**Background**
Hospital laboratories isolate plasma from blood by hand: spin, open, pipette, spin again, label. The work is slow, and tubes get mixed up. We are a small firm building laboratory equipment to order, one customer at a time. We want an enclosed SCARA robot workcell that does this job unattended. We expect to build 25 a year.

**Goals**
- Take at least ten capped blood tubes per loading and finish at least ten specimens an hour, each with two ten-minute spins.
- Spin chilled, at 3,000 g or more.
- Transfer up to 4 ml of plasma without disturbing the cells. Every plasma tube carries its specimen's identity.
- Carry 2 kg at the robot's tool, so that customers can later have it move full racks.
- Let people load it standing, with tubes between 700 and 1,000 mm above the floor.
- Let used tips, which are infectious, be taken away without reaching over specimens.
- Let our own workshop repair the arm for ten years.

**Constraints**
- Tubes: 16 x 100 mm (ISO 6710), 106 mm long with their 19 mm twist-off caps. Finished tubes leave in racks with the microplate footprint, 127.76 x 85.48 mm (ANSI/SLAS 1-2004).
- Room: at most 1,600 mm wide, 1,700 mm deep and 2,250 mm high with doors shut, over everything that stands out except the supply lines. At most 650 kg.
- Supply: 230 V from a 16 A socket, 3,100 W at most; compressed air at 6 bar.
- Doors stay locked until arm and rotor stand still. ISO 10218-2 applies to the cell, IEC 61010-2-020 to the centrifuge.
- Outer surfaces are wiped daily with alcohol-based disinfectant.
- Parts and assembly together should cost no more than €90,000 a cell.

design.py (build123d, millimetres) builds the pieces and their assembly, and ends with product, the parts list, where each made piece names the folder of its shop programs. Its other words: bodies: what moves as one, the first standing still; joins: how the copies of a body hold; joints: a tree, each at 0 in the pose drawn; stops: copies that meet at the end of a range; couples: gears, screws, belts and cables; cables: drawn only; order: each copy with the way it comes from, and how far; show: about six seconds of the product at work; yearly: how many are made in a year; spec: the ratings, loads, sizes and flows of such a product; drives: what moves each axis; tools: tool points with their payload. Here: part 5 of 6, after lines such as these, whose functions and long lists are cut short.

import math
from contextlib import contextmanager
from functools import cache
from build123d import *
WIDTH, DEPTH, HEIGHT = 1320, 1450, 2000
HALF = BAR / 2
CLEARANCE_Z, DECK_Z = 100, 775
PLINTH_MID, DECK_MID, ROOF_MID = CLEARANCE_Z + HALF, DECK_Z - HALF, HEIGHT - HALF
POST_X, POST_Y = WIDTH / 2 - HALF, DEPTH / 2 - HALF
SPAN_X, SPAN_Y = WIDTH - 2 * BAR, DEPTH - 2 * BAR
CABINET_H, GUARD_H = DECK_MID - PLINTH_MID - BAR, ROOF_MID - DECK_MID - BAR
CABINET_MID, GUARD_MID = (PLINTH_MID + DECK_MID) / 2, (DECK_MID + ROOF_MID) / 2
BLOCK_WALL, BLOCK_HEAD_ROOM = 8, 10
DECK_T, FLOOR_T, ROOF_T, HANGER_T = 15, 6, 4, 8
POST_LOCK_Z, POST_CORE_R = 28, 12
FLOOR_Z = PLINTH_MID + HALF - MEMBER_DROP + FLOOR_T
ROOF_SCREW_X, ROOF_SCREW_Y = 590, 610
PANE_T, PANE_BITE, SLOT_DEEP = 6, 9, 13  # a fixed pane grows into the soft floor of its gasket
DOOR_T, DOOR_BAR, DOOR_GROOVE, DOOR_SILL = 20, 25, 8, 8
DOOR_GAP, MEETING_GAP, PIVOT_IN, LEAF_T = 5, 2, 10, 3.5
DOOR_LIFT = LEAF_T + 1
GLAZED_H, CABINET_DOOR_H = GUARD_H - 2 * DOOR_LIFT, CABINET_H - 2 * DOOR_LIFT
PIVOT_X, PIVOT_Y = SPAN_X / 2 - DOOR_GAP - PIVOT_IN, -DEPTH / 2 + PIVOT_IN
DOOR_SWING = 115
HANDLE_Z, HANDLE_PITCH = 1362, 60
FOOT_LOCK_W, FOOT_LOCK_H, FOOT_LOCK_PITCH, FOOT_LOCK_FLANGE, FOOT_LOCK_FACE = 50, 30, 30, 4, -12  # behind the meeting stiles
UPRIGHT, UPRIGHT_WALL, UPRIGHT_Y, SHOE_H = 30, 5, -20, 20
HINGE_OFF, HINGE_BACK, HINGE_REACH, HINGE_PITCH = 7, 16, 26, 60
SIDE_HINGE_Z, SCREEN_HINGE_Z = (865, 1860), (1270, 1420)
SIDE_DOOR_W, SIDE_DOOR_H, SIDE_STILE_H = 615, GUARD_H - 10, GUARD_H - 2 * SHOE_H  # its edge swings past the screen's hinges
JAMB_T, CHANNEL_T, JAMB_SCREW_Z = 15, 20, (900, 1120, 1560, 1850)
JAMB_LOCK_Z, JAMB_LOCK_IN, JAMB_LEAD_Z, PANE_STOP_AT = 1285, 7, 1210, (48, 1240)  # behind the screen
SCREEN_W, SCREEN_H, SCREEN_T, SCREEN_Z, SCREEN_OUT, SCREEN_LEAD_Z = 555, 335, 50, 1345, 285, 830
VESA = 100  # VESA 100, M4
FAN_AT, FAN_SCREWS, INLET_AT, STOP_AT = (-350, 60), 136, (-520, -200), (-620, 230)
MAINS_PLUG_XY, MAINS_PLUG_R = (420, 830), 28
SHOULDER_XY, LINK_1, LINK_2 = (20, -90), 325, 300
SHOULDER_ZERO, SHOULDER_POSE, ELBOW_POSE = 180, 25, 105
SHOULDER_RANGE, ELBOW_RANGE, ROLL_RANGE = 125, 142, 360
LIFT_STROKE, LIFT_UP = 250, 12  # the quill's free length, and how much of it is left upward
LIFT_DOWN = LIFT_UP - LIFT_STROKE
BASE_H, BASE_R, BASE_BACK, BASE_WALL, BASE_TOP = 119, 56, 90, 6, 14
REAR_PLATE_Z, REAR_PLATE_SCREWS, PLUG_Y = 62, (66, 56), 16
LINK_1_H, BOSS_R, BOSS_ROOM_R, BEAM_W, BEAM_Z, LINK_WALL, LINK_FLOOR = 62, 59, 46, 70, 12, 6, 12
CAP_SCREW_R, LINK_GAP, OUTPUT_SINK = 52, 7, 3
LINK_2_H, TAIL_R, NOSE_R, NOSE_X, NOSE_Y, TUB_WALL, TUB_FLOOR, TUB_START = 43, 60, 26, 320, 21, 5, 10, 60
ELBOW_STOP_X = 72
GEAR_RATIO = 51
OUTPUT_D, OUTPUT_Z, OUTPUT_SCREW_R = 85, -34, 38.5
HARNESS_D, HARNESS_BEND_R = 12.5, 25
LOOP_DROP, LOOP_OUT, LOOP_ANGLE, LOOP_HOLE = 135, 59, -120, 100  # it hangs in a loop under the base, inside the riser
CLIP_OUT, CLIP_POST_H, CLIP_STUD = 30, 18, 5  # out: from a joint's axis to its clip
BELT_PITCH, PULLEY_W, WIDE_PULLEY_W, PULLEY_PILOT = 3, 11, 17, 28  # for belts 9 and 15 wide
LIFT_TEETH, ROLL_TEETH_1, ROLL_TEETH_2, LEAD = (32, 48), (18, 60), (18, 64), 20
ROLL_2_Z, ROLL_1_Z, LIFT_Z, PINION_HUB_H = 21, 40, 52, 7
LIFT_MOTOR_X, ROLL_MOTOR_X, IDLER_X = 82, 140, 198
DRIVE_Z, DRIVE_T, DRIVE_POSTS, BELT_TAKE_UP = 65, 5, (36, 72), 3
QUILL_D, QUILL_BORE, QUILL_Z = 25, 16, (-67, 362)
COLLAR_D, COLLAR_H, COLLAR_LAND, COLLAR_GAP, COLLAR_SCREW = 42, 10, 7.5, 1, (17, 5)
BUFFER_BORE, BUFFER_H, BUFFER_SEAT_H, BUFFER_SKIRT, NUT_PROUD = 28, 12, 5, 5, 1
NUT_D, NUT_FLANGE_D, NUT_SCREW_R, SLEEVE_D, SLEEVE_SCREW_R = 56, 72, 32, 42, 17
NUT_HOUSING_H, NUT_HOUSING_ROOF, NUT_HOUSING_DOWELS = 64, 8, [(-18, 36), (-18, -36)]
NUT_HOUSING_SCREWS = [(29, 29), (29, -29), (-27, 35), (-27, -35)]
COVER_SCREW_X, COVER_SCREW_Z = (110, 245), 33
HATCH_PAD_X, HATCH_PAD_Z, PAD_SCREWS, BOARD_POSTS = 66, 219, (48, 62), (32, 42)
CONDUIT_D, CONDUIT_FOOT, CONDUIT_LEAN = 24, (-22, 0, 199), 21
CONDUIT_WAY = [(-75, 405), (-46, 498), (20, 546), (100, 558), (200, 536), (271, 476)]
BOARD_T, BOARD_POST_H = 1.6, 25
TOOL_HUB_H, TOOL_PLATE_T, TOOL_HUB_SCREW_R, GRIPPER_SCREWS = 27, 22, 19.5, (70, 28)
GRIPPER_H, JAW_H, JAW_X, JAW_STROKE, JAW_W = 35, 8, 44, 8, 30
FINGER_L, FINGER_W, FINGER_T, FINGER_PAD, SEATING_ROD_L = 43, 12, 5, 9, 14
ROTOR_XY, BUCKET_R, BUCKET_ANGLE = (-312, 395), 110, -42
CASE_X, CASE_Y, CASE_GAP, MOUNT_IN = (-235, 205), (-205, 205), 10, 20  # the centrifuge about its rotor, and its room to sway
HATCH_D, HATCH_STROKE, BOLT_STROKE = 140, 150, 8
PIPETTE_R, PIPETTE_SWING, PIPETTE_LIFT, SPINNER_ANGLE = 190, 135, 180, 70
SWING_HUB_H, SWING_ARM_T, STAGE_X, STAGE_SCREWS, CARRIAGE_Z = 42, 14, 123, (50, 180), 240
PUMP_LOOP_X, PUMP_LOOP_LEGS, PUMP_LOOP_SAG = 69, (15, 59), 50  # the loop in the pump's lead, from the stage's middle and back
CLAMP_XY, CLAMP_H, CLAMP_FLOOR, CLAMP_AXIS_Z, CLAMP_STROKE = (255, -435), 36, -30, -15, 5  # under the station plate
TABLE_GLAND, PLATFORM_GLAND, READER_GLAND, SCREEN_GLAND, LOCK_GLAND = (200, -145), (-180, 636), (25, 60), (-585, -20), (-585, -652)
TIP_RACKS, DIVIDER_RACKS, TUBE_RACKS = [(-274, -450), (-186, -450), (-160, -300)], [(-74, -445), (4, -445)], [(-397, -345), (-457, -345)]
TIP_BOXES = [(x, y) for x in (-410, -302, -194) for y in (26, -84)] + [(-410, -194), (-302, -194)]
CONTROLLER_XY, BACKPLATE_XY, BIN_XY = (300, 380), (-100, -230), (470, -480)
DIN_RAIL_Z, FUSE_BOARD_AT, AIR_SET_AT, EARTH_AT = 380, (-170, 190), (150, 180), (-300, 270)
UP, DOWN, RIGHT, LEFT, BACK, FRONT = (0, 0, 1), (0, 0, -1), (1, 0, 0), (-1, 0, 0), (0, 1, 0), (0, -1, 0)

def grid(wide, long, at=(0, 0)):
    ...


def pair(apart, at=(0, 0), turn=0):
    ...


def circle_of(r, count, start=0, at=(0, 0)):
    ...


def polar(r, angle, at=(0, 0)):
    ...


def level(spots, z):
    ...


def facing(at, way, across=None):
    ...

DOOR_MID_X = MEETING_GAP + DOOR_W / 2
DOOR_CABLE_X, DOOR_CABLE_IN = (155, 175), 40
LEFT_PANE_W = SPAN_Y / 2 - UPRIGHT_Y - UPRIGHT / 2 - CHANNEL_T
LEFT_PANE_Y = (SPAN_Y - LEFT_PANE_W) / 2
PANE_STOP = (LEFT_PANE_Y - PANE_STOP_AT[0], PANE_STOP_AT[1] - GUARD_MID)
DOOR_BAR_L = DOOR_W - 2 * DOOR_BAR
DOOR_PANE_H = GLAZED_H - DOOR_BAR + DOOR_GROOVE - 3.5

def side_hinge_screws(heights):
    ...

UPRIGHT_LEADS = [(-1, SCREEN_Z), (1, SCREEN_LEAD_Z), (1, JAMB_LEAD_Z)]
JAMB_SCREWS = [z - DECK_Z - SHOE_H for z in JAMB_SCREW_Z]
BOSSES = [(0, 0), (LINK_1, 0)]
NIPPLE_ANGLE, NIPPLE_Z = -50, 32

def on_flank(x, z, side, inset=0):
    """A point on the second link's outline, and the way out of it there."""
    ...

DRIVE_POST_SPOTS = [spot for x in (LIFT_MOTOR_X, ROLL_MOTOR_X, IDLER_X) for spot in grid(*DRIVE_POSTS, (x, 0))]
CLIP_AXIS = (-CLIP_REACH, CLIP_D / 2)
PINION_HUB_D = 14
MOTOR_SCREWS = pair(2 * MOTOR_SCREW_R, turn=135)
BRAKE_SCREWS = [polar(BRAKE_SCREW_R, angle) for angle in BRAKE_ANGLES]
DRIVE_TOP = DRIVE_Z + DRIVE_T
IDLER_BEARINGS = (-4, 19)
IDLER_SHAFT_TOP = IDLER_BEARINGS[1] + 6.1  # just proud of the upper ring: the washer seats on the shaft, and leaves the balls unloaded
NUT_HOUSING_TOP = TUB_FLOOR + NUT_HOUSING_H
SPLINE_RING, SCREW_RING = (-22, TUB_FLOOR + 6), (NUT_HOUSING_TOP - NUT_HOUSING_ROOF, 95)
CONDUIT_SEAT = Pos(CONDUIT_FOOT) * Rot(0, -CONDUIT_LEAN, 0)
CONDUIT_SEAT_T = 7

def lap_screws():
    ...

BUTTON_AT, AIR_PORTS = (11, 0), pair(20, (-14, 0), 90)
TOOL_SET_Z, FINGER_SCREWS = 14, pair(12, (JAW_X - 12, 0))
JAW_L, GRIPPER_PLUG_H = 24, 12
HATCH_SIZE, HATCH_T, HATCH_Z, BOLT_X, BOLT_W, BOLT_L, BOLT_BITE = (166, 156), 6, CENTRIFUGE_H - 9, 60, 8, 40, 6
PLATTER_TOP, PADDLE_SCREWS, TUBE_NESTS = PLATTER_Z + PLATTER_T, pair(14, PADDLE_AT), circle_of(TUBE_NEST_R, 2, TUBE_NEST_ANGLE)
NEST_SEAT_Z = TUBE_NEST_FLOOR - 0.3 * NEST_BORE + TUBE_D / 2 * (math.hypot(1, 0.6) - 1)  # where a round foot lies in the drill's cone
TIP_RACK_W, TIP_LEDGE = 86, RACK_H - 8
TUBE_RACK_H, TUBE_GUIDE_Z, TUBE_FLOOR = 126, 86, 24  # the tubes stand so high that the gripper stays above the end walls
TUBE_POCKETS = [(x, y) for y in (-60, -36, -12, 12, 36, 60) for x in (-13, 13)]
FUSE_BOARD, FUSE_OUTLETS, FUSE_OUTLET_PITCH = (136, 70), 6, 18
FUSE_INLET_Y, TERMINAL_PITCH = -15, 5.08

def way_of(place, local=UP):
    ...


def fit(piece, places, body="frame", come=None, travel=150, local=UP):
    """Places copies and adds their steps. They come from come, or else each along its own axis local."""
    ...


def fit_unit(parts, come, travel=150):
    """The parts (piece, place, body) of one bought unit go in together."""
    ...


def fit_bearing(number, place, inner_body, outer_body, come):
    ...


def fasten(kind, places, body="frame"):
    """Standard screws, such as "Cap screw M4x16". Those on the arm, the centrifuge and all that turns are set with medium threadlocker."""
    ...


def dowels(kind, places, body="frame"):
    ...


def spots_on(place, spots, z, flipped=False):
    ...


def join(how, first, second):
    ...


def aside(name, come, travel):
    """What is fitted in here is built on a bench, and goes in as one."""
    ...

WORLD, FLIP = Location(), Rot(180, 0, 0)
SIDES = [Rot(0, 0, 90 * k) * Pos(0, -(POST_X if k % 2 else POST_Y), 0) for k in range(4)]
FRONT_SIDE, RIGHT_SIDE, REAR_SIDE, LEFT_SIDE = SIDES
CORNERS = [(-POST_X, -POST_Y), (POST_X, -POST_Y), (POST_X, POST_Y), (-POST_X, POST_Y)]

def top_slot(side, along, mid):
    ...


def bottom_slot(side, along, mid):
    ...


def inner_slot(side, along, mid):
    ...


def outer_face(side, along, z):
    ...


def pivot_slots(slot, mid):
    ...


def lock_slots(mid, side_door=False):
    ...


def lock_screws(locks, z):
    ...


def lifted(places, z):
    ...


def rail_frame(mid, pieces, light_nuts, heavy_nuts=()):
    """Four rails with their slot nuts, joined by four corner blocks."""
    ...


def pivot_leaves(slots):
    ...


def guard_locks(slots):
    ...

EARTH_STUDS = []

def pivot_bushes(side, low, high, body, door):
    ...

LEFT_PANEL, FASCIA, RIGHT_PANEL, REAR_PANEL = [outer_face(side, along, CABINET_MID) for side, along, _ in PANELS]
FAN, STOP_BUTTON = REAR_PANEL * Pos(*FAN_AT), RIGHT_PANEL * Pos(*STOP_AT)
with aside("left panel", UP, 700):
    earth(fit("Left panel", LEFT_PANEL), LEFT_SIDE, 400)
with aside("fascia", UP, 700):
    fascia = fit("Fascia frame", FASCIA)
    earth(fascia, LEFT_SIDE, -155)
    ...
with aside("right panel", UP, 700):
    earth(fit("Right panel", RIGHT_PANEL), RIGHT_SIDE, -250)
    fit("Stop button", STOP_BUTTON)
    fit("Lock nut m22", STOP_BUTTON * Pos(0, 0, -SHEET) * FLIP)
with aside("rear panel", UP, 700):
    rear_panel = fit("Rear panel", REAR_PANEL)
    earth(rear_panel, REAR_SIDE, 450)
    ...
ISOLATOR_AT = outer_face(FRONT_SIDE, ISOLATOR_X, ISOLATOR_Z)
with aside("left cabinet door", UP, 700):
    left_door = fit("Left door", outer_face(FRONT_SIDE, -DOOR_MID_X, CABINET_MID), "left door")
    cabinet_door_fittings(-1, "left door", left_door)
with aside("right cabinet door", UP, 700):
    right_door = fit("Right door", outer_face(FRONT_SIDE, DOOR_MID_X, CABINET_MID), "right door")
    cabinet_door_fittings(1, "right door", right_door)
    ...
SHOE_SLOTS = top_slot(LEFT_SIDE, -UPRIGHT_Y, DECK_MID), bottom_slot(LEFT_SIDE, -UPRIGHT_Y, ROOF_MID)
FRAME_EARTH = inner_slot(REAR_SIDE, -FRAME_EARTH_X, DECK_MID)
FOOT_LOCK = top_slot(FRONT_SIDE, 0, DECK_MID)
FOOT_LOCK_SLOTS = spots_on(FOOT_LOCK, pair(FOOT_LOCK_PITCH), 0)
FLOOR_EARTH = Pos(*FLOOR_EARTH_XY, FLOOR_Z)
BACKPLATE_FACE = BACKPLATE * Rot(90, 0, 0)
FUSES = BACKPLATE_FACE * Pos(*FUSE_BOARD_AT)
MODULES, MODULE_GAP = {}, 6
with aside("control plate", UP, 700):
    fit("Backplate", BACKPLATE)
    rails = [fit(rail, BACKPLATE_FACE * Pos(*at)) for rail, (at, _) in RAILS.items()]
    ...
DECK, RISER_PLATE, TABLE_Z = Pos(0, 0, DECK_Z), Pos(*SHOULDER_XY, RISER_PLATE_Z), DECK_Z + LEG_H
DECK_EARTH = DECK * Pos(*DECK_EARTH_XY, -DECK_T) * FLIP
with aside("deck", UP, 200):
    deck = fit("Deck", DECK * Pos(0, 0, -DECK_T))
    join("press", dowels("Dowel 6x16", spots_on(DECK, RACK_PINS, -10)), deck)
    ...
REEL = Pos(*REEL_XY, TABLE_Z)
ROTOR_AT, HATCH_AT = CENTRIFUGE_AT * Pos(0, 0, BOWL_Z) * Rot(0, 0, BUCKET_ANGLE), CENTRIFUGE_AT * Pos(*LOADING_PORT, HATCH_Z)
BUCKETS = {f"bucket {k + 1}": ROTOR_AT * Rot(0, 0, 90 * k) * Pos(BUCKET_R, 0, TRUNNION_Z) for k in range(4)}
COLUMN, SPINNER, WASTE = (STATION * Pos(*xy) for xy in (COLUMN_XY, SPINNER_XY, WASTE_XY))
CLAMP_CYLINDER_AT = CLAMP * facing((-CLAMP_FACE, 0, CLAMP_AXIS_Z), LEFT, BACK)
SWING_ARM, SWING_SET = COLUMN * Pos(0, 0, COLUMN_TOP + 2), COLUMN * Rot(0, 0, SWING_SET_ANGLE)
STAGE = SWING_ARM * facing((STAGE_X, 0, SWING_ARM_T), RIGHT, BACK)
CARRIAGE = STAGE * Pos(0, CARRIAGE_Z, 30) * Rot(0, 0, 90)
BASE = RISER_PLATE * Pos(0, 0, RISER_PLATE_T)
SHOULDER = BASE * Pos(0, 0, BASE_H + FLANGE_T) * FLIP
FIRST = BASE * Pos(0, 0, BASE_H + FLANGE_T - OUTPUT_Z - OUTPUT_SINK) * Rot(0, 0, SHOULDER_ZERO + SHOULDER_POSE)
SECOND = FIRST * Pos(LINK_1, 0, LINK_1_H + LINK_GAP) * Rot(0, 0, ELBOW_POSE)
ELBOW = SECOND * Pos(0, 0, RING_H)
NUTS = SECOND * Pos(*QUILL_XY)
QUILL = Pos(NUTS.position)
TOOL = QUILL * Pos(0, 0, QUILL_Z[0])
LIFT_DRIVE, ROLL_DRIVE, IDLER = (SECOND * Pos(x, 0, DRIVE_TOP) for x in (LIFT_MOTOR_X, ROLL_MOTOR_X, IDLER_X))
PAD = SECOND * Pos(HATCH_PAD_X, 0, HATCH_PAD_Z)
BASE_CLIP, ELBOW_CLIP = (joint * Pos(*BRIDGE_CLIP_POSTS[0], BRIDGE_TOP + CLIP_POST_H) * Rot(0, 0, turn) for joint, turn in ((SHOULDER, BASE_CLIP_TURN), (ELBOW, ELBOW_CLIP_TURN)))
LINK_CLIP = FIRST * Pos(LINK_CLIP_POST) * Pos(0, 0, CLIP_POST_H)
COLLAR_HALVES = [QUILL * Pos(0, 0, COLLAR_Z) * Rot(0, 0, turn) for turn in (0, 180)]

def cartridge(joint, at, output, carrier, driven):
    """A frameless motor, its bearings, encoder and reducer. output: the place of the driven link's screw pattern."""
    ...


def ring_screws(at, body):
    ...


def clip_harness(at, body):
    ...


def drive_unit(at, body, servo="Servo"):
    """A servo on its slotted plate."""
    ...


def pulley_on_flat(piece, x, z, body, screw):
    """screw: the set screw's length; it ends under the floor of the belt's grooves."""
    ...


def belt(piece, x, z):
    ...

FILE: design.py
with aside("arm", UP, 200):
    second_link = fit("Second link", SECOND, "second link")
    join("press", dowels("Dowel 3x16", spots_on(NUTS, NUT_HOUSING_DOWELS, 0), "second link"), second_link)
    with aside("elbow cartridge", DOWN, 150):
        cartridge("Elbow", ELBOW, FIRST * Pos(LINK_1, 0, LINK_1_H - OUTPUT_SINK - OUTPUT_Z), "second link", "first link")
    ring_screws(ELBOW, "second link")
    fit("Elbow stop", SECOND * Pos(ELBOW_STOP_X, 0) * FLIP, "second link")
    fit_unit([("Spline ring", NUTS, "second link"), ("Nut bearing", NUTS * Pos(0, 0, sum(SPLINE_RING) / 2), "second link"), ("Spline nut", NUTS, "spline nut")], UP)
    fasten("Cap screw M4x16", spots_on(NUTS, circle_of(NUT_SCREW_R, 4), TUB_FLOOR + 6), "second link")
    fit("Roll pulley", NUTS * Pos(0, 0, ROLL_2_Z), "spline nut")
    fasten("Cap screw M3x25", spots_on(NUTS, circle_of(SLEEVE_SCREW_R, 4, 45), ROLL_2_Z + WIDE_PULLEY_W), "spline nut")
    fit("Drive post", spots_on(SECOND, DRIVE_POST_SPOTS, TUB_FLOOR), "second link")
    with aside("nut housing", UP, 120):
        fit("Nut housing", NUTS * Pos(0, 0, TUB_FLOOR), "second link")
        fit_unit([("Screw ring", NUTS, "second link"), ("Nut bearing", NUTS * Pos(0, 0, sum(SCREW_RING) / 2), "second link"), ("Screw nut", NUTS, "screw nut")], UP)
        fasten("Cap screw M4x12", spots_on(NUTS, circle_of(NUT_SCREW_R, 4), NUT_HOUSING_TOP + 6), "second link")
        buffer_seat = fit("Buffer seat", NUTS * Pos(0, 0, SCREW_RING[1]), "second link")
        join("glue", buffer_seat, "Screw ring-1")  # retaining compound on the skirt; the blow goes through the faces
        join("glue", fit("Lift buffer", NUTS * Pos(0, 0, SCREW_RING[1] + BUFFER_SEAT_H), "second link"), buffer_seat)  # polyurethane glue, with primer
        fit("Lift pulley", NUTS * Pos(0, 0, LIFT_Z), "screw nut", DOWN)
        fasten("Cap screw M3x16", spots_on(NUTS, circle_of(SLEEVE_SCREW_R, 4, 45), LIFT_Z, True), "screw nut")
    fasten("Cap screw M4x70", spots_on(NUTS, NUT_HOUSING_SCREWS, NUT_HOUSING_TOP), "second link")
    with aside("idler", UP, 120):
        fit("Drive plate", IDLER * Pos(0, 0, -DRIVE_T), "second link")
        idler_housing = fit("Idler housing", IDLER, "second link")
        fasten("Cap screw M4x10", spots_on(IDLER, MOTOR_SCREWS, 5), "second link")
        with aside("idler shaft", DOWN, 80):  # the lower bearing is pressed to the collar first, and goes into the housing by its outer ring
            idler_shaft = fit("Idler shaft", IDLER, "idler")
            join("press", fit_bearing("6900", IDLER * Pos(0, 0, IDLER_BEARINGS[0]), "idler", "second link", UP), idler_shaft + idler_housing)
        join("press", fit_bearing("6900", IDLER * Pos(0, 0, IDLER_BEARINGS[1]), "idler", "second link", UP), idler_shaft + idler_housing)  # by both rings, the shaft on the anvil
        fit("Clamp washer", IDLER * Pos(0, 0, IDLER_SHAFT_TOP), "idler")
        fasten("Cap screw M5x10", IDLER * Pos(0, 0, IDLER_SHAFT_TOP + 1.5), "idler")
        join("press", fit("Idler pulley", SECOND * Pos(IDLER_X, 0, ROLL_1_Z), "idler", DOWN), idler_shaft)
        fit("Idler pinion", SECOND * Pos(IDLER_X, 0, ROLL_2_Z), "idler", DOWN)
        join("press", dowels("Dowel 3x14", SECOND * facing((IDLER_X - PINION_HUB_D / 2, 0, ROLL_2_Z - PINION_HUB_H / 2), RIGHT), "idler"), idler_shaft)
    with aside("roll drive", UP, 120):
        drive_unit(ROLL_DRIVE, "roll rotor", "Braked servo")
        pulley_on_flat("Pinion pulley", ROLL_MOTOR_X, ROLL_1_Z, "roll rotor", 3)
    with aside("lift drive", UP, 120):
        lift_shaft = drive_unit(LIFT_DRIVE, "lift rotor")
        pulley_on_flat("Motor pulley", LIFT_MOTOR_X, LIFT_Z, "lift rotor", 4)
        brake = LIFT_DRIVE * Pos(0, 0, -DRIVE_T)
        join("glue", fit_unit([("Brake hub", brake, "lift rotor"), ("Lift brake", brake, "second link")], DOWN)[0], lift_shaft)
        fasten("Cap screw M4x25", spots_on(brake, BRAKE_SCREWS, -20, True), "second link")
    # The belts are endless: each is hung on its small pulley first, and looped over its large one before the quill goes in
    belt("Second roll belt", IDLER_X, ROLL_2_Z)
    belt("First roll belt", ROLL_MOTOR_X, ROLL_1_Z)
    belt("Lift belt", LIFT_MOTOR_X, LIFT_Z)
    fit("Quill", QUILL, "quill", travel=250)
    fasten("Cap screw M4x12", spots_on(SECOND, DRIVE_POST_SPOTS, DRIVE_TOP), "second link")
    first_link = fit("First link", FIRST, "first link", DOWN)
    fasten("Cap screw M4x16", spots_on(FIRST, circle_of(OUTPUT_SCREW_R, 8, 0, BOSSES[1]), LINK_1_H - LINK_FLOOR, True), "first link")
    join("glue", fit("Cable tube", FIRST * Pos(LINK_1, 0, LINK_1_H - LINK_FLOOR), "first link", DOWN, 200), first_link)
    fit("Purge fitting", FIRST * facing((*polar(BOSS_R + 0.5, NIPPLE_ANGLE, BOSSES[1]), NIPPLE_Z), (*polar(1, NIPPLE_ANGLE), 0)), "first link")
fasten("Cap screw M4x16", spots_on(FIRST, circle_of(OUTPUT_SCREW_R, 8), LINK_FLOOR), "first link")
join("glue", fit("Cable tube", FIRST * Pos(0, 0, LINK_FLOOR) * FLIP, "first link", UP, 200), first_link)
# The harness is drawn along the link and up the elbow, greased, and clipped untwisted with both joints at the middle of their ranges.
clip_harness(LINK_CLIP, "first link")
clip_harness(ELBOW_CLIP, "second link")
fit("Link cap", FIRST * Pos(LINK_1, 0) * FLIP, "first link")
fasten("Flat screw M3x8", spots_on(FIRST, circle_of(CAP_SCREW_R, 4, 45, BOSSES[1]), -3, True), "first link")
fit("Link cap", FIRST * Pos(0, 0, LINK_1_H), "first link")
fasten("Flat screw M3x8", spots_on(FIRST, circle_of(CAP_SCREW_R, 4, 45), LINK_1_H + 3), "first link")

fit("Front cover", SECOND, "second link", travel=350)
fasten("Tapping screw 2.9x13", [SECOND * facing(*on_flank(x, COVER_SCREW_Z, side)) for x in COVER_SCREW_X for side in (-1, 1)], "second link")
with aside("rear cover", UP, 200):
    fit("Rear cover", SECOND, "second link")
    fit("Conduit gland", SECOND * CONDUIT_SEAT, "second link")
    fit("Lock nut m25", SECOND * CONDUIT_SEAT * Pos(0, 0, -CONDUIT_SEAT_T) * FLIP, "second link", travel=12)
fasten("Tapping screw 2.9x9.5", [SECOND * facing(*spot) for spot in lap_screws()], "second link")
with aside("connector plate", UP, 80):
    fit("Connector plate", PAD, "second link")
    fit("Brake button", PAD * Pos(*BUTTON_AT, 3), "second link")
    fit("Button nut", PAD * Pos(*BUTTON_AT) * FLIP, "second link")
    fit("Air fitting", spots_on(PAD, AIR_PORTS, 3), "second link")
    fit("Board post", spots_on(PAD, grid(*BOARD_POSTS), 0, True), "second link")
    fit("Arm board", PAD * Pos(0, 0, -BOARD_POST_H) * FLIP, "second link")
    fasten("Button screw M3x6", spots_on(PAD, grid(*BOARD_POSTS), -BOARD_POST_H - BOARD_T, True), "second link")
fasten("Tapping screw 2.9x9.5", spots_on(PAD, grid(*PAD_SCREWS), 3), "second link")
join("clamp", fit("Stop collar", COLLAR_HALVES, "quill", travel=30, local=BACK), "Quill-1")
fasten("Cap screw M4x12", [half * facing((*COLLAR_SCREW, COLLAR_H / 2), BACK) for half in COLLAR_HALVES], "quill")
fit("Conduit swivel", QUILL * Pos(0, 0, QUILL_Z[1]), "quill")

GRIPPER_AT = TOOL * Pos(0, 0, -TOOL_PLATE_T - GRIPPER_H)
JAWS = {"right jaw": GRIPPER_AT, "left jaw": GRIPPER_AT * Rot(0, 0, 180)}
with aside("gripper", DOWN, 35):
    fit("Tool hub", TOOL, "quill")
    fit("Tool plate", TOOL * Pos(0, 0, -TOOL_PLATE_T), "quill", DOWN)
    fasten("Cap screw M4x20", spots_on(TOOL, circle_of(TOOL_HUB_SCREW_R, 4, 45), 10 - TOOL_PLATE_T, True), "quill")
    fit_unit([("Gripper case", GRIPPER_AT, "quill")] + [("Gripper jaw", at, jaw) for jaw, at in JAWS.items()], DOWN)
    fasten("Cap screw M4x25", spots_on(TOOL, grid(*GRIPPER_SCREWS), -5), "quill")
    fit("Seating rod", GRIPPER_AT, "quill", DOWN)
    for jaw, at in JAWS.items():
        finger = fit("Finger", at, jaw, DOWN)
        join("glue", fit("Finger pad", at, jaw, DOWN, 20), finger)
        fasten("Flat screw M4x12", spots_on(at, FINGER_SCREWS, -JAW_H - FINGER_T, True), jaw)
fasten("Set screw M6x12", TOOL * facing((QUILL_D / 2 + 11, 0, TOOL_SET_Z), RIGHT), "quill")

# ---------------------------------------------------------------- 7. racks
tip_racks, divider_racks, tube_racks = (fit(rack, spots_on(DECK, spots, 0), travel=30) for rack, spots in (("Tip rack", TIP_RACKS), ("Divider rack", DIVIDER_RACKS), ("Tube rack", TUBE_RACKS)))
join("rests", tip_racks + divider_racks + tube_racks + fit("Tip box", spots_on(DECK, TIP_BOXES, 0), travel=100), deck)
join("rests", fit("Tip tray", spots_on(DECK, TIP_RACKS, TIP_LEDGE), travel=80), tip_racks)
join("rests", fit("Blood tube", spots_on(DECK * Pos(*TUBE_RACKS[0]), TUBE_POCKETS, TUBE_FLOOR), travel=110), tube_racks[0])
join("rests", fit("Plasma tube", SPINNER * Pos(*TUBE_NESTS[0], PLATTER_TOP + NEST_SEAT_Z), "platter", travel=60), "Tube nest-1")

# ---------------------------------------------------------------- 8. guard, doors, roof and screen
SIDE_HINGE = Pos(-POST_X - HINGE_BACK, -SPAN_Y / 2 + HINGE_OFF)
SCREEN_HINGE = Pos(-POST_X - UPRIGHT / 2 - HINGE_OFF, UPRIGHT_Y - HINGE_BACK)
HINGE_SLOTS = [facing((-POST_X, -SPAN_Y / 2, z), BACK, UP) for _, z in side_hinge_screws(SIDE_HINGE_Z)]
UPPER_POSTS = [Pos(x, y, DECK_Z) * Rot(0, 0, turn) for (x, y), turn in zip(CORNERS, (0, 90, 180, 180))]
UPRIGHT_AT, LEFT_PANE = Pos(-POST_X, UPRIGHT_Y, DECK_Z + SHOE_H), LEFT_SIDE * Pos(-LEFT_PANE_Y, 0, GUARD_MID) * Rot(90, 0, 0)
JAMB, CHANNEL = UPRIGHT_AT * Pos(0, -UPRIGHT / 2), UPRIGHT_AT * Pos(0, UPRIGHT / 2)
JAMB_LOCK, PANE_STOP_BUTTON = facing((JAMB_LOCK_IN - POST_X, UPRIGHT_Y - UPRIGHT / 2 - JAMB_T, JAMB_LOCK_Z), FRONT, UP), LEFT_PANE * Pos(*PANE_STOP, PANE_T / 2)


def glaze(pane, place, opening, rail_gasket):
    """A fixed pane with a gasket on each edge."""
    name = fit(pane, place)
    for gasket_piece, reach, ways in (("Post gasket", opening / 2, (RIGHT, LEFT)), (rail_gasket, GUARD_H / 2, (BACK, FRONT))):
        edges = [place * facing(Vector(way) * reach, -Vector(way), Vector(way).cross(Vector(UP))) for way in ways]
        join("clamp", fit(gasket_piece, edges, travel=20, local=DOWN), name)


fit("Upper post", UPPER_POSTS, travel=100)
fit("Cone screw", [post * facing((side * POST_CORE_R, 0, POST_LOCK_Z), (side, 0, 0)) for post in UPPER_POSTS for side in (-1, 1)], travel=25)
fit("Slot nut m5", HINGE_SLOTS, come=UP, travel=GUARD_H)
fit("Upright shoe", SHOE_SLOTS[0])
fasten("Cap screw M5x20", SHOE_SLOTS[0] * Pos(0, 0, 10))
with aside("upright", UP, 60):
    upright = fit("Upright", UPRIGHT_AT)
    join("press", fit("Small grommet", [facing((side * UPRIGHT / 2 - POST_X, UPRIGHT_Y, z), (side, 0, 0)) for side, z in UPRIGHT_LEADS], travel=20), upright)
    fit("Jamb", JAMB, come=FRONT)
    fasten("Flat screw M5x20", [JAMB * facing((0, -JAMB_T, z), FRONT) for z in JAMB_SCREWS])
    fit("Pane channel", CHANNEL, come=BACK)
    fasten("Flat screw M3x12", [CHANNEL * facing((0, CHANNEL_T - SLOT_DEEP, z), BACK) for z in JAMB_SCREWS])
for pane, side, opening, rail_gasket in (("Rear pane", REAR_SIDE, SPAN_X, "Rear gasket"), ("Right pane", RIGHT_SIDE, SPAN_Y, "Right gasket")):
    with aside(pane.lower(), UP, GUARD_H + 30):
        glaze(pane, side * Pos(0, 0, GUARD_MID) * Rot(90, 0, 0), opening, rail_gasket)
with aside("left pane", UP, GUARD_H + 30):
    glaze("Left pane", LEFT_PANE, LEFT_PANE_W, "Left gasket")
    fit("Stop button", PANE_STOP_BUTTON)
    fit("Lock nut m22", PANE_STOP_BUTTON * Pos(0, 0, -PANE_T) * FLIP)
pivot_leaves(pivot_slots(top_slot, DECK_MID))
fit("Foot lock", FOOT_LOCK, travel=40)
fasten("Button screw M5x12", lifted(FOOT_LOCK_SLOTS, FOOT_LOCK_FLANGE))
GLAZED_Z = DECK_Z + DOOR_LIFT, DECK_Z + DOOR_LIFT + GLAZED_H
for side, door in ((-1, "left glazed door"), (1, "right glazed door")):
    meeting_x, bar_x = side * (MEETING_GAP + PIVOT_IN), side * DOOR_MID_X - DOOR_BAR_L / 2
    with aside(door, UP, 60):
        pane = fit("Door pane", Pos(side * DOOR_MID_X, PIVOT_Y, GLAZED_Z[0] + 3.2 + DOOR_PANE_H / 2) * Rot(90, 0, 0), door)
        stile = fit("Hinge stile", Pos(side * PIVOT_X, PIVOT_Y, GLAZED_Z[0]) * Rot(0, 0, 90 + 90 * side), door, local=LEFT)
        bars = fit("Meeting stile", Pos(meeting_x, PIVOT_Y, GLAZED_Z[0]) * Rot(0, 0, 90 - 90 * side), door, local=LEFT)
        bars += fit("Door head", facing((bar_x, PIVOT_Y, GLAZED_Z[1] - PIVOT_IN), RIGHT, DOWN), door, UP)
        bars += fit("Door sill", facing((bar_x, PIVOT_Y, GLAZED_Z[0]), RIGHT, UP), door, DOWN)
        join("glue", stile + bars, pane)
        pivot_bushes(side, *GLAZED_Z, door, stile)
        join("glue", fit("Lock target", lock_slots(ROOF_MID)[side > 0], door, BACK, 20), bars[1])
        join("glue", fit("Foot lock target", Pos(side * (MEETING_GAP + DOOR_BAR / 2), 0) * FOOT_LOCK, door, BACK, 20), bars[0])
        handle = facing((meeting_x, -DEPTH / 2, HANDLE_Z), FRONT, (side, 0, 0))
        fit("Door handle", handle, door)
        fasten("Button screw M4x30", spots_on(handle, pair(HANDLE_PITCH, turn=90), -DOOR_T, True), door)

SIDE_DOOR = SIDE_HINGE * facing((5, 0, GUARD_MID), RIGHT, BACK)
for z in SIDE_HINGE_Z:
    fit_unit([("Hinge leaf", SIDE_HINGE * Pos(0, 0, z)), ("Hinge wing", SIDE_HINGE * Pos(0, 0, z), "side door")], BACK, 60)
fasten("Button screw M5x12", lifted(HINGE_SLOTS, 4))
with aside("side door", UP, GUARD_H + 30):
    side_door = fit("Side door", SIDE_DOOR, "side door")
    side_stile = fit("Side stile", SIDE_HINGE * Pos(5 + PANE_T / 2, SIDE_DOOR_W - PIVOT_IN, DECK_Z + SHOE_H) * Rot(0, 0, -90), "side door", BACK)
    join("glue", side_stile, side_door)
    join("glue", fit("Lock target", [lock_slots(ROOF_MID, True)[2], JAMB_LOCK], "side door", RIGHT, 20), side_door + side_stile)
fasten("Button screw M5x10", spots_on(SIDE_DOOR, side_hinge_screws([z - GUARD_MID for z in SIDE_HINGE_Z]), PANE_T), "side door")
guard_locks([JAMB_LOCK])

BRACKET_SLOTS = [inner_slot(side, k * ROOF_SCREW_Y, ROOF_MID) for side in (LEFT_SIDE, RIGHT_SIDE) for k in (-1, 1)]
BRACKET_SLOTS += [inner_slot(side, 0, ROOF_MID) for side in SIDES]  # the middle of each edge of the roof rests on one
with aside("roof frame", UP, 100):
    rail_frame(ROOF_MID, ("Front rail", "Side rail"), pivot_slots(bottom_slot, ROOF_MID) + lock_screws(lock_slots(ROOF_MID, True), 0) + [SHOE_SLOTS[1]] + BRACKET_SLOTS)
    pivot_leaves(pivot_slots(bottom_slot, ROOF_MID))
    guard_locks(lock_slots(ROOF_MID, True))
    fit("Upright shoe", SHOE_SLOTS[1])
    fasten("Cap screw M5x20", SHOE_SLOTS[1] * Pos(0, 0, 10))
    fit("Roof bracket", [slot * facing((0, ROOF_T - HALF, 0), LEFT, UP) for slot in BRACKET_SLOTS], local=RIGHT)
    fasten("Button screw M5x16", lifted(BRACKET_SLOTS, 5))
    fit("Roof", Pos(0, 0, HEIGHT - ROOF_T))
    fasten("Button screw M5x10", spots_on(WORLD, grid(2 * ROOF_SCREW_X, 2 * ROOF_SCREW_Y), HEIGHT))
fit("Post screw", spots_on(WORLD, CORNERS, HEIGHT - BLOCK_HEAD_ROOM), travel=90)

# cover strips close the slots that lie outside: of the deck and roof rails, and of one face of each post
for k, side in enumerate(SIDES):
    kind = ("Front", "Side")[k % 2]
    strips = fit(f"{kind} strip", [outer_face(side, 0, DECK_MID), outer_face(side, 0, ROOF_MID), top_slot(side, 0, ROOF_MID)], travel=20)
    join("snap", strips, [f"{kind} rail-{first + k // 2}" for first in (1, 3, 3)])
for kind, mid, ways in (("Lower", CABINET_MID, (LEFT, RIGHT, RIGHT, LEFT)), ("Upper", GUARD_MID, (LEFT, FRONT, RIGHT, LEFT))):
    strips = fit(f"{kind} strip", [Pos(x, y, mid) * facing(Vector(way) * HALF, way, UP) for (x, y), way in zip(CORNERS, ways)], travel=20)
    join("snap", strips, [f"{kind} post-{k + 1}" for k in range(4)])

SCREEN_ARM = SCREEN_HINGE * facing((-5, 0, SCREEN_Z), LEFT, FRONT)
SCREEN = SCREEN_ARM * Pos(SCREEN_OUT, 0, 6)
with aside("screen", LEFT, 100):
    fit("Screen arm", SCREEN_ARM, "screen")
    for z in SCREEN_HINGE_Z:
        fit_unit([("Hinge leaf", SCREEN_HINGE * Pos(0, 0, z) * Rot(0, 0, 90)), ("Hinge wing", SCREEN_HINGE * Pos(0, 0, z) * Rot(0, 0, 180), "screen")], RIGHT)
    fasten("Flat screw M5x10", spots_on(SCREEN_ARM, side_hinge_screws([z - SCREEN_Z for z in SCREEN_HINGE_Z]), 6), "screen")
    *front, case = fit_unit([(part, SCREEN, "screen") for part in ("Screen glass", "Screen bezel", "Screen case")], LEFT)
    join("glue", front, case)
    fasten("Button screw M4x12", spots_on(SCREEN, grid(VESA, VESA), -6, True), "screen")
fasten("Button screw M5x10", [facing((-POST_X - UPRIGHT / 2 - 4, UPRIGHT_Y, z), LEFT) for _, z in side_hinge_screws(SCREEN_HINGE_Z)])
MAINS_PLUG = facing((*MAINS_PLUG_XY, MAINS_PLUG_R), LEFT)
fit("Mains plug", MAINS_PLUG, come=UP)


# ================================================================ axes
def point(place, x=0, y=0, z=0):
    return [round(v, 3) for v in (place * Pos(x, y, z)).position]


def hinge(name, on, moves, place, span=None, axis=UP, **more):
    return {"name": name, "type": "hinge", "on": on, "moves": moves, "at": point(place), "axis": list(axis), **({"range": list(span)} if span else {}), **more}


def slide(name, on, moves, place, span, axis, **more):
    return {"name": name, "type": "slide", "on": on, "moves": moves, "at": point(place), "axis": list(axis), "range": list(span), **more}


def drive(joint, by, rated, peak, speed, **more):
    return {"joint": joint, "by": by, "rated": rated, "peak": peak, "speed": speed, **more}


def door_pivot(side, z):
    return Pos(side * PIVOT_X, PIVOT_Y, z)


JOINTS = [
    # the arm's own ranges; inside the cell its controller keeps it off the deck, the stations and the guard
    hinge("shoulder", "frame", "first link", FIRST, (-SHOULDER_RANGE - SHOULDER_POSE, SHOULDER_RANGE - SHOULDER_POSE)),
    hinge("elbow", "first link", "second link", SECOND, (-ELBOW_RANGE - ELBOW_POSE, ELBOW_RANGE - ELBOW_POSE)),
    hinge("roll", "second link", "spline nut", NUTS, (-ROLL_RANGE, ROLL_RANGE)),
    slide("lift", "spline nut", "quill", NUTS, (LIFT_DOWN, LIFT_UP), UP),
    slide("grip", "quill", "right jaw", GRIPPER_AT, (0, JAW_STROKE), RIGHT),
    slide("grip left", "quill", "left jaw", GRIPPER_AT, (0, JAW_STROKE), LEFT),
    hinge("shoulder rotor", "frame", "shoulder rotor", SHOULDER),
    hinge("elbow rotor", "second link", "elbow rotor", ELBOW, axis=DOWN),
    hinge("idler", "second link", "idler", IDLER),
    hinge("roll rotor", "second link", "roll rotor", ROLL_DRIVE),
    hinge("screw nut", "second link", "screw nut", NUTS * Pos(0, 0, NUT_HOUSING_TOP)),
    hinge("lift rotor", "second link", "lift rotor", LIFT_DRIVE),
    hinge("pipette traverse", "frame", "pipette arm", SWING_ARM, (-PIPETTE_SWING, 0)),
    slide("pipette lift", "pipette arm", "pipette", CARRIAGE, (-PIPETTE_LIFT, 0), UP),
    slide("tube clamp", "frame", "clamp rod", CLAMP_CYLINDER_AT, (0, CLAMP_STROKE), RIGHT),
    hinge("spinner", "frame", "platter", SPINNER),
    hinge("label reel", "frame", "label reel", REEL),
    hinge("centrifuge", "frame", "centrifuge rotor", ROTOR_AT),
    *[hinge(bucket, "centrifuge rotor", bucket, at, (0, 90), way_of(at, FRONT), holds_by="load") for bucket, at in BUCKETS.items()],
    slide("hatch bolt", "frame", "hatch bolt", HATCH_AT * Pos(BOLT_X, HATCH_SIZE[1] / 2), (0, BOLT_STROKE), BACK),
    slide("hatch", "frame", "hatch", HATCH_AT, (0, HATCH_STROKE), LEFT, after={"hatch bolt": BOLT_STROKE}),
    # the guard locks hold the doors shut, with no power by their permanent magnets; open, they stay where a hand leaves them
    hinge("left glazed door", "frame", "left glazed door", door_pivot(-1, GUARD_MID), (0, DOOR_SWING), DOWN),
    hinge("right glazed door", "frame", "right glazed door", door_pivot(1, GUARD_MID), (0, DOOR_SWING)),
    hinge("left door", "frame", "left door", door_pivot(-1, CABINET_MID), (0, DOOR_SWING), DOWN),
    hinge("right door", "frame", "right door", door_pivot(1, CABINET_MID), (0, DOOR_SWING)),
    hinge("screen", "frame", "screen", SCREEN_HINGE * Pos(0, 0, SCREEN_Z), (0, 90), DOWN, holds_by=["Hinge leaf-3", "Hinge wing-3"]),
    hinge("side door", "frame", "side door", SIDE_HINGE * Pos(0, 0, GUARD_MID), (0, 90), after={"screen": 90}, holds_by=["Hinge leaf-1", "Hinge wing-1"]),
    hinge("isolator", "right door", "isolator handle", ISOLATOR_AT, (0, 90), FRONT, holds_by=["Isolator-1", "Isolator handle-1"]),
]
COUPLES = [
    {"follows": "shoulder rotor", "drive": "shoulder", "ratio": GEAR_RATIO, "between": ["Wave generator-1", "Circular spline-1"], "unit": True},
    {"follows": "elbow rotor", "drive": "elbow", "ratio": GEAR_RATIO, "between": ["Wave generator-2", "Circular spline-2"], "unit": True},
    {"follows": "idler", "drive": "roll", "between": ["Idler pinion-1", "Roll pulley-1"], "belt": "Second roll belt-1"},
    {"follows": "roll rotor", "drive": "idler", "between": ["Pinion pulley-1", "Idler pulley-1"], "belt": "First roll belt-1"},
    # the screw nut also turns with the roll, to keep the height
    {"follows": "screw nut", "drive": "lift", "ratio": -360 / LEAD, "between": ["Screw nut-1", "Quill-1"], "unit": True},
    {"follows": "lift rotor", "drive": "screw nut", "between": ["Motor pulley-1", "Lift pulley-1"], "belt": "Lift belt-1"},
]
DRIVES = [
    drive("shoulder", ["Shoulder stator-1", "Shoulder rotor-1"], 48, 127, 420),
    drive("elbow", ["Elbow stator-1", "Elbow rotor-1"], 24, 71, 625),
    drive("roll", ["Braked servo case-1", "Braked servo rotor-1"], 3.4, 10, 2000, brake=True),
    drive("lift", ["Servo case-1", "Servo rotor-1"], 125, 375, 1100, brake=True, **{"with": "roll"}),
    # one motor moves both jaws, and each is listed with half its force
    drive("grip", ["Gripper case-1", "Gripper jaw-1"], 70, 100, 50),
    drive("grip left", ["Gripper case-1", "Gripper jaw-2"], 70, 100, 50),
    drive("pipette traverse", ["Swing motor-1", "Swing output-1"], 4, 8, 150),
    drive("pipette lift", ["Pipette stage-1", "Pipette carriage-1"], 80, 160, 200, brake=True),
    drive("tube clamp", ["Clamp cylinder-1", "Clamp rod-1"], 100, 110, 50),
    drive("spinner", ["Spinner motor-1", "Spinner output-1"], 0.3, 0.4, 360),
    drive("label reel", ["Reel motor-1", "Reel spindle-1"], 0.5, 1.5, 720),
    drive("centrifuge", ["Centrifuge case-1", "Centrifuge rotor-1"], 1.5, 3, 28200),
    drive("hatch", ["Centrifuge case-1", "Hatch-1"], 40, 60, 150),
    drive("hatch bolt", ["Centrifuge case-1", "Hatch bolt-1"], 10, 15, 100),
]
STOPS = [{"joint": door, "at": 0, "between": [leaf, f"Guard lock-{k + 1}"]}
         for k, (door, leaf) in enumerate([("left door", "Left door-1"), ("right door", "Right door-1"), ("side door", "Side stile-1"), ("left glazed door", "Door head-1"), ("right glazed door", "Door head-2")])]
STOPS += [{"joint": "side door", "at": 90, "between": ["Side door-1", "Hinge leaf-1"]}, {"joint": "screen", "at": 0, "between": ["Screen arm-1", "Hinge leaf-3"]}]


def on(body, place, *corners):
    return [(body, (place * Pos(corner)).position) for corner in corners]


def fixed(*corners):
    return on("frame", WORLD, *corners)


def passing(body, at, way):
    return [body, [round(v, 2) for v in at], [round(v, 4) for v in way.normalized()]]


def cable(d, corners, finish="black rubber", bend=3.5):
    """Straight runs, with a radius of bend diameters at the corners."""
    through = [passing(*corners[0], corners[1][1] - corners[0][1])]
    for (_, before), (body, here), (_, after) in zip(corners, corners[1:], corners[2:]):
        come, go = here - before, after - here
        reach = min(max(bend * d * math.tan(math.radians(come.get_angle(go)) / 2), 2), 0.98 * (here - Vector(through[-1][1])).length, go.length * (0.98 if after is corners[-1][1] else 0.49))
        through += [passing(body, here - come.normalized() * reach, come), passing(body, here + go.normalized() * reach, go)]
    return {"d": d, "finish": finish, "through": through + [passing(*corners[-1], corners[-1][1] - corners[-2][1])]}


def terminal(module, along, lane, out=32):
    """From a terminal on top of a rail module, or under it, to the height lane."""
    place, high = MODULES[module]
    x, y, z = (place * Pos(along, 0, out)).position
    return fixed((x, y, z + math.copysign(high / 2, lane - z)), (x, y, lane))


def upward(spot, lane, top, shift=(0, 0)):
    return fixed(*[(spot[0] + shift[0], spot[1] + shift[1], z) for z in (lane, top)])


def bridge(d, first, second, lane, out=32, finish="black rubber"):
    return cable(d, terminal(*first, lane, out) + terminal(*second, lane, out)[::-1], finish)


def controller_plug(k, shift=0):
    x, y = CONTROLLER_XY[0] + 30 + 60 * k + shift, CONTROLLER_XY[1] - 168
    return fixed((x, y - 60, FLOOR_Z + 80), (x, y, FLOOR_Z + 80))


def fuse_outlet(k, lane):
    x, y, z = (FUSES * Pos(FUSE_OUTLET_PITCH * (k - (FUSE_OUTLETS - 1) / 2), FUSE_BOARD[1] / 2 - 2, 31)).position
    return fixed((x, y, z), (x, y, lane))


def in_link(*corners):
    return on("second link", SECOND, *corners)


def harness_way(plug):
    """The harness's middle line: plug, base clip, loop in the riser, hollow shoulder, link clip, first link, hollow elbow, elbow clip."""
    start = on("frame", BASE, *level([(BASE_BACK - 7, plug), (BASE_BACK - 7 - HARNESS_BEND_R, plug)], REAR_PLATE_Z + 5))
    loop = on("frame", BASE_CLIP, (CLIP_OUT, *CLIP_AXIS), (-CLIP_OUT, *CLIP_AXIS)) + on("frame", BASE, *level([polar(LOOP_OUT, LOOP_ANGLE), (0, 0)], -LOOP_DROP))
    link = on("first link", LINK_CLIP, (-CLIP_OUT, *CLIP_AXIS), (CLIP_OUT, *CLIP_AXIS)) + on("first link", FIRST, (LINK_1, 0, LINK_1_H - LINK_FLOOR - HARNESS_BEND_R))
    hood = on("second link", ELBOW_CLIP, (-CLIP_OUT, *CLIP_AXIS), (24, *CLIP_AXIS))
    return cable(HARNESS_D, start + loop + link + hood, bend=HARNESS_BEND_R / HARNESS_D)["through"]


def through_joints(d, lane, plug, end, finish="black rubber"):
    """A cable of the harness, from a plug of the base to its end in the second link. lane: its angle in the elbow clip."""
    aside, heading, run = Vector(way_of(ELBOW_CLIP, (0, *polar((HARNESS_D - d) / 2, lane)))), Vector(way_of(ELBOW_CLIP, RIGHT)), []
    for body, at, way in reversed(harness_way(plug)):
        way = Vector(way)
        aside, heading = aside - (heading + way) * aside.dot(way) / (1 + heading.dot(way)), way  # it keeps its side through each bend
        run.insert(0, passing(body, Vector(at) + aside, way))
    lead = cable(d, [(body, Vector(at)) for body, at, _ in run[-2:]] + end, finish)
    return {**lead, "through": run[:-2] + lead["through"]}


def conduit():
    """The black arch from the cover to the top of the quill."""
    way = on("second link", SECOND * CONDUIT_SEAT, (0, 0, 10), (0, 0, 100)) + in_link(*[(x, 0, z) for x, z in CONDUIT_WAY]) + on("quill", QUILL, (0, 0, QUILL_Z[1] + 14), (0, 0, QUILL_Z[1] + 3))
    ways = [way[1][1] - way[0][1]] * 2 + [(after[1] - here[1]).normalized() + (here[1] - before[1]).normalized() for before, here, after in zip(way[1:], way[2:], way[3:-1])] + [Vector(DOWN)] * 2
    return {"d": CONDUIT_D, "finish": "black plastic", "through": [passing(*spot, along) for spot, along in zip(way, ways)]}


def tool_cable():
    """From the arm board through the conduit and down the quill to the gripper's plug."""
    lead = cable(5, in_link((HATCH_PAD_X, 19, BOARD_Z), (HATCH_PAD_X, 19, 162)) + on("second link", SECOND * CONDUIT_SEAT, (0, 0, -42), (0, 0, 10)), SIGNAL)
    lead["through"] += conduit()["through"][1:] + [passing(*on("quill", GRIPPER_AT, (0, 0, GRIPPER_H + GRIPPER_PLUG_H))[0], Vector(DOWN))]
    return lead


LANE, LOW_LANE = DECK_MID - 60, FLOOR_Z + 22  # under the deck's cross members, and over the floor
MAINS_GLAND, AIR_GLAND = [(REAR_PANEL * Pos(*spot)).position for spot in pair(50, INLET_AT)[::-1]]
BOARD_Z, SERVO_TOP, SERVO_PLUG = HATCH_PAD_Z - 33, DRIVE_TOP + 80, (23, DRIVE_TOP + 68)
UNDER_STATION, CASE_FRONT = DECK_Z + 37, ROTOR_XY[1] + CASE_Y[0]
LOCKS = [(slot * Pos(0, -23, 10)).position for slot in lock_slots(DECK_MID) + lock_slots(ROOF_MID, True)]
SIGNAL, AIR, EARTH = "#8a8a8c rubber", "#5a9ad0 plastic", "#7ab030 rubber"
EARTH_LANE, WALL_LANE = LOW_LANE + 15, 625  # over the mains cables; along the right wall, outside the waste partition
EARTH_TURN = (-470, -300, EARTH_LANE)
EARTH_WAYS = [[EARTH_TURN], [EARTH_TURN, (-590, 110, EARTH_LANE)], [(540, -290, EARTH_LANE)], [EARTH_TURN, (-450, 620, EARTH_LANE)],
              [(-200, -380, EARTH_LANE), (-570, -430, EARTH_LANE), (-570, -600, EARTH_LANE)],  # both doors' leads come along a side wall, with slack for the whole swing
              [(WALL_LANE, -296, EARTH_LANE), (WALL_LANE, -625, EARTH_LANE + 5)]]


def in_door(lane, low, high):
    """Up through the door's clamp and across to the isolator."""
    return on("right door", ISOLATOR_AT, *level([(DOOR_CABLE_X[lane], low), (DOOR_CABLE_X[lane], high), (28, high)], -DOOR_CABLE_IN))


def earth_lead(k, way, end):
    """From the block's terminal number k."""
    return cable(4, terminal("Earth terminals", 8 * k - 52, EARTH_LANE, 12 + 2 * k) + fixed(*way) + end, EARTH)


def stud_end(body, stud):
    return on(body, stud, (0, 0, 60), (0, 0, 14))


def up_the_upright(lane, top):
    """Through the deck and the upright's lower grommet, and up inside it."""
    x, y = polar(4, 90 * lane)
    return upward(SCREEN_GLAND, LANE - 12 - 8 * lane, SCREEN_LEAD_Z + x, (x, y)) + fixed((x - POST_X, UPRIGHT_Y + y, SCREEN_LEAD_Z + x), (x - POST_X, UPRIGHT_Y + y, top))


def to_the_screen(lane, across, below):
    """Up the upright, over to its far wall for room to bend, and out through its upper grommet."""
    start = up_the_upright(lane, SCREEN_Z - below)
    far = fixed(*[(5 - POST_X, UPRIGHT_Y + across, z) for z in (SCREEN_Z - below + 35, SCREEN_Z)])
    return start + far + on("screen", SCREEN, (-SCREEN_OUT - 16 - across, 0, 15 + across), (8 - SCREEN_W / 2, 0, 15 + across))


def pump_lead():
    """A rolling loop behind the head. It leaves the stage at half stroke, so that it serves both ends alike."""
    mid, (at_stage, at_pump) = CARRIAGE_Z - PIPETTE_LIFT / 2, PUMP_LOOP_LEGS
    loop = [(PUMP_LOOP_X, mid - PUMP_LOOP_SAG, at_stage), (PUMP_LOOP_X, mid - PUMP_LOOP_SAG, at_pump), (PUMP_LOOP_X, CARRIAGE_Z, at_pump), (24, CARRIAGE_Z, at_pump)]
    return cable(4, on("pipette arm", STAGE, (48, mid, at_stage), (PUMP_LOOP_X, mid, at_stage)) + on("pipette", STAGE, *loop), SIGNAL, bend=5)


def foot_lock_lead():
    """Up through the deck, and along the front rail inside its upper slot."""
    start = terminal("Safety relay", 4, LANE - 4, 82) + upward(LOCK_GLAND, LANE - 4, DECK_Z + 20, (5, 0))
    in_slot = [(SPAN_X / 2 - 60, 0, 8), (SPAN_X / 2 - 100, 0, -8), (FOOT_LOCK_W + 60, 0, -8), (FOOT_LOCK_W + 30, 0, 5)]
    return cable(4, start + on("frame", FOOT_LOCK, *in_slot, (FOOT_LOCK_W, -18, 8), (FOOT_LOCK_W / 2, -18, 8)), SIGNAL)


def lock_to_lock(first, second):
    return cable(4, fixed(*[tuple(at + Vector(0, back, 0)) for at, back in ((first, 0), (first, 20), (second, 20), (second, 0))]), SIGNAL)


# Supply rails
#   230 V, 16 A (13.4 A at most): plug, gland, mains terminals, isolator (both poles), breakers with residual-current trip; 2.5 and 1.5 mm2.
#     robot C10: contactor, robot controller.  centrifuge C10: second contactor, centrifuge, 1100 W.  controls C6: power supply.
#   Earth: mains terminals, earth terminals, and from these one lead each to the four panels, both cabinet doors, deck, frame, floor, backplate,
#     centrifuge, robot controller and power supply; the arm's is a core of its power cable.
#   24 V, 20 A (19.75 A at most): power supply, two cores of 4 mm2, fuse board: safety relay, locks, dump valve and the centrifuge's safety circuit (1.75 A, fuse 3 A);
#     logic controller, clamp valve, backlight and fan (2 A, fuse 3 A); station drives (6.2 A, fuse 10 A); computer and screen (3.1 A, fuse 5 A);
#     network switch, which feeds camera, code reader and labeller (3.7 A, fuse 5 A); the robot controller's logic (3 A, fuse 5 A).
#   5 V, 1 A, and 24 V, 2 A: the robot controller's logic, signal cable, arm board; each has its own return. They stay on with the doors open, so the brake button works.
#   3.6 V: encoder battery, signal plug, a core of the signal cable, arm board, a core of each encoder's lead.
# Loads, each with its driver or input, and its cable
#   shoulder motor, 8 A peak; elbow, 5 A; lift and roll, 3 A: servo drives 1 to 4 of the robot controller; power plug, one cable of 4 x 0.5 mm2 each.
#   four multi-turn encoders: the controller's serial bus; signal plug, arm board, one lead each.
#   lift brake and the roll motor's brake, 24 V 0.25 A each: the controller's brake output or the release button, joined on the arm board; one brake lead each.
#   gripper, 24 V 1.25 A: the controller's tool output; arm board, conduit, hollow quill.
#   pipette traverse, pipette lift with its brake and pump, spinner, label reel, 4 A peak each: station drives; one cable each, with its encoder's cores.
#   centrifuge motor, encoder, hatch motor, bolt magnet and the switches for hatch open, shut and bolted: its own drive; console cable and network.
#     It runs only with the hatch bolted, and the arm goes down only with the hatch open.
#   two stop buttons, six guard locks and the foot lock: the two channels of the safety relay. It brakes the centrifuge over the safety lead, drops both contactors,
#     disables the station drives and dumps the air. It frees the locks only when the centrifuge reports standstill on that lead.
#   clamp valve, tube sensor, backlight and fan: logic controller.  camera, code reader and labeller: network switch.  screen: computer.
# Harness: the elbow, lift, roll and signal cables are torsion-rated robot cables (PUR jacket, +-360 degrees a metre). Only the three clips hold them; no ties lie between.
# Air, 6 bar: gland, air set, one hose to the tube clamp.
CABLES = [
    conduit(),
    cable(11, on("frame", MAINS_PLUG, (0, 0, 0)) + fixed((MAINS_GLAND.X, MAINS_PLUG_XY[1], MAINS_PLUG_R), (MAINS_GLAND.X, MAINS_PLUG_XY[1], MAINS_GLAND.Z), (MAINS_GLAND.X, 685, MAINS_GLAND.Z),
          (WALL_LANE, 605, MAINS_GLAND.Z), (WALL_LANE, -160, MAINS_GLAND.Z), (560, -262, LOW_LANE)) + terminal("Mains terminals", 0, LOW_LANE)[::-1]),
    cable(11, terminal("Mains terminals", 5, 340) + fixed((-10, -305, 340), (WALL_LANE, -305, 340), (WALL_LANE, -630, 260)) + in_door(1, -140, 10)),
    cable(11, in_door(0, -220, -10)[::-1] + fixed((590, -645, LOW_LANE), (WALL_LANE, -595, LOW_LANE), (WALL_LANE, -305, LOW_LANE), (-300, -315, LOW_LANE)) + terminal("Breakers", -12, LOW_LANE)[::-1]),
    bridge(4, ("Mains terminals", -10), ("Earth terminals", 52), 300, 20, EARTH),
    *[earth_lead(k, way, stud_end(*stud)) for k, (stud, way) in enumerate(zip(EARTH_STUDS, EARTH_WAYS))],
    earth_lead(6, [(-450, -330, EARTH_LANE)], stud_end("frame", DECK_EARTH)),
    earth_lead(7, [(500, -282, EARTH_LANE + 8), (575, -120, EARTH_LANE + 8), (575, 520, EARTH_LANE + 8), (575, 520, LANE)], stud_end("frame", FRAME_EARTH)),
    earth_lead(8, [(-140, -380, EARTH_LANE + 20)], stud_end("frame", FLOOR_EARTH)),
    earth_lead(9, [(-400, -340, EARTH_LANE)], stud_end("frame", BACKPLATE_FACE * Pos(*EARTH_AT))),
    earth_lead(10, [(-460, -285, EARTH_LANE)], fixed((-450, 100, 260), (-450, CASE_FRONT, 260))),
    earth_lead(11, [(260, -275, EARTH_LANE)], on("frame", Pos(*CONTROLLER_XY, FLOOR_Z), (-40, -220, 30), (-40, -150, 30))),
    cable(4, terminal("Earth terminals", 44, 330, 15) + terminal("Power supply", 20, 350, 15)[::-1], EARTH),
    bridge(7, ("Breakers", 16), ("Contactor", 10), 600),
    bridge(7, ("Breakers", 0), ("Second contactor", 10), 615, 18),
    bridge(7, ("Breakers", -16), ("Power supply", 0), 630, 48),
    cable(9, terminal("Contactor", 0, 420, 60) + fixed((290, -290, 420), (450, 152, 420)) + controller_plug(2)),
    cable(9, terminal("Second contactor", 0, 440, 62) + fixed((-310, -325, 440), (-475, -325, 440), (-475, -160, 440), (-400, 100, 440), (-400, CASE_FRONT, 440))),
    *[cable(4, terminal("Power supply", along, FLOOR_Z + FUSE_BOARD_AT[1] + y, 31) + on("frame", FUSES, (FUSE_BOARD[0] / 2 - 2, y, 31)), finish)
      for along, y, finish in ((-4, FUSE_INLET_Y + TERMINAL_PITCH / 2, "#c0281e rubber"), (4, FUSE_INLET_Y - TERMINAL_PITCH / 2, "black rubber"))],
    *[cable(5, fuse_outlet(k, 438 - 8 * k) + terminal(module, -5, 438 - 8 * k, 31)[::-1]) for k, module in enumerate(("Safety relay", "Logic controller", "Station drives", "Computer", "Network switch"))],
    cable(5, fuse_outlet(5, 398) + fixed((260, -261, 398), (404, 152, 398)) + controller_plug(1, 14)),
    cable(4, fuse_outlet(3, 385) + fixed((-300, -350, 385), (-540, -350, 385)) + to_the_screen(0, 3, 125)),
    bridge(4, ("Safety relay", -8), ("Contactor", -12), 610, 60, SIGNAL),
    bridge(4, ("Safety relay", -3), ("Second contactor", -12), 595, 66, SIGNAL),
    bridge(4, ("Safety relay", 0), ("Station drives", -48), 622, 50, SIGNAL),
    cable(5, terminal("Safety relay", -6, LANE - 35, 10) + fixed((-300, 100, LANE - 35), (-300, CASE_FRONT, LANE - 35)), SIGNAL),
    cable(4, terminal("Safety relay", 6, 350, 75) + on("frame", BACKPLATE_FACE, (AIR_SET_AT[0] - 90, AIR_SET_AT[1] + 8, 45), (AIR_SET_AT[0] - 42, AIR_SET_AT[1] + 8, 45)), SIGNAL),
    bridge(5, ("Computer", -10), ("Network switch", 8), 615, 32, SIGNAL),
    bridge(5, ("Logic controller", 50), ("Network switch", -8), 640, 55, SIGNAL),
    bridge(5, ("Logic controller", 40), ("Station drives", -40), 605, 20, SIGNAL),
    cable(5, terminal("Safety relay", 6, LANE - 20, 90) + fixed((440, -320, LANE - 20), (440, STOP_AT[0], LANE - 20)) + on("frame", STOP_BUTTON, (0, 0, -90), (0, 0, -40)), SIGNAL),
    *[cable(4, terminal("Safety relay", 8, LANE - 12 - 8 * lane, 30 + 5 * lane) + up_the_upright(lane, JAMB_LEAD_Z) + fixed((-580, UPRIGHT_Y + 8 - 4 * lane, JAMB_LEAD_Z)) + on("frame", *end), SIGNAL)
      for lane, end in ((1, (PANE_STOP_BUTTON, (0, 0, -62), (0, 0, -40))), (3, (JAMB_LOCK, (-20, -45, 10), (-20, -23, 10))))],
    cable(5, terminal("Safety relay", 6, LANE - 30, 20) + fixed((438, 100, LANE - 30)) + controller_plug(2, -12), SIGNAL),
    cable(4, terminal("Safety relay", -6, LANE, 90) + fixed((LOCKS[0].X - 20, -645, LANE), tuple(LOCKS[0] + Vector(-20, 16, 0)), tuple(LOCKS[0] + Vector(-20, 0, 0))), SIGNAL),
    cable(4, terminal("Safety relay", 0, LANE - 10, 75) + upward(LOCK_GLAND, LANE - 10, DECK_Z + 25) + fixed((-606, -668, DECK_Z + 70), (-606, -668, LOCKS[4].Z), (-596, LOCKS[4].Y - 20, LOCKS[4].Z), tuple(LOCKS[4] + Vector(0, -20, 0))), SIGNAL),
    cable(4, fixed(tuple(LOCKS[4] + Vector(0, 20, 0)), (-582, LOCKS[4].Y + 20, LOCKS[4].Z), (-582, -657, ROOF_MID), tuple(LOCKS[2] + Vector(-20, 20, 0)), tuple(LOCKS[2] + Vector(-20, 0, 0))), SIGNAL),
    lock_to_lock(*LOCKS[:2]),
    lock_to_lock(*LOCKS[2:4]),
    foot_lock_lead(),
    cable(4, terminal("Logic controller", 20, LANE - 40) + on("frame", FAN, (70, 0, -150), (100, 0, -20), (62, 0, -20)), SIGNAL),
    cable(5, terminal("Logic controller", 40, 335, 45) + on("frame", BACKPLATE_FACE, (AIR_SET_AT[0] - 42, AIR_SET_AT[1] + 17, 45)), SIGNAL),
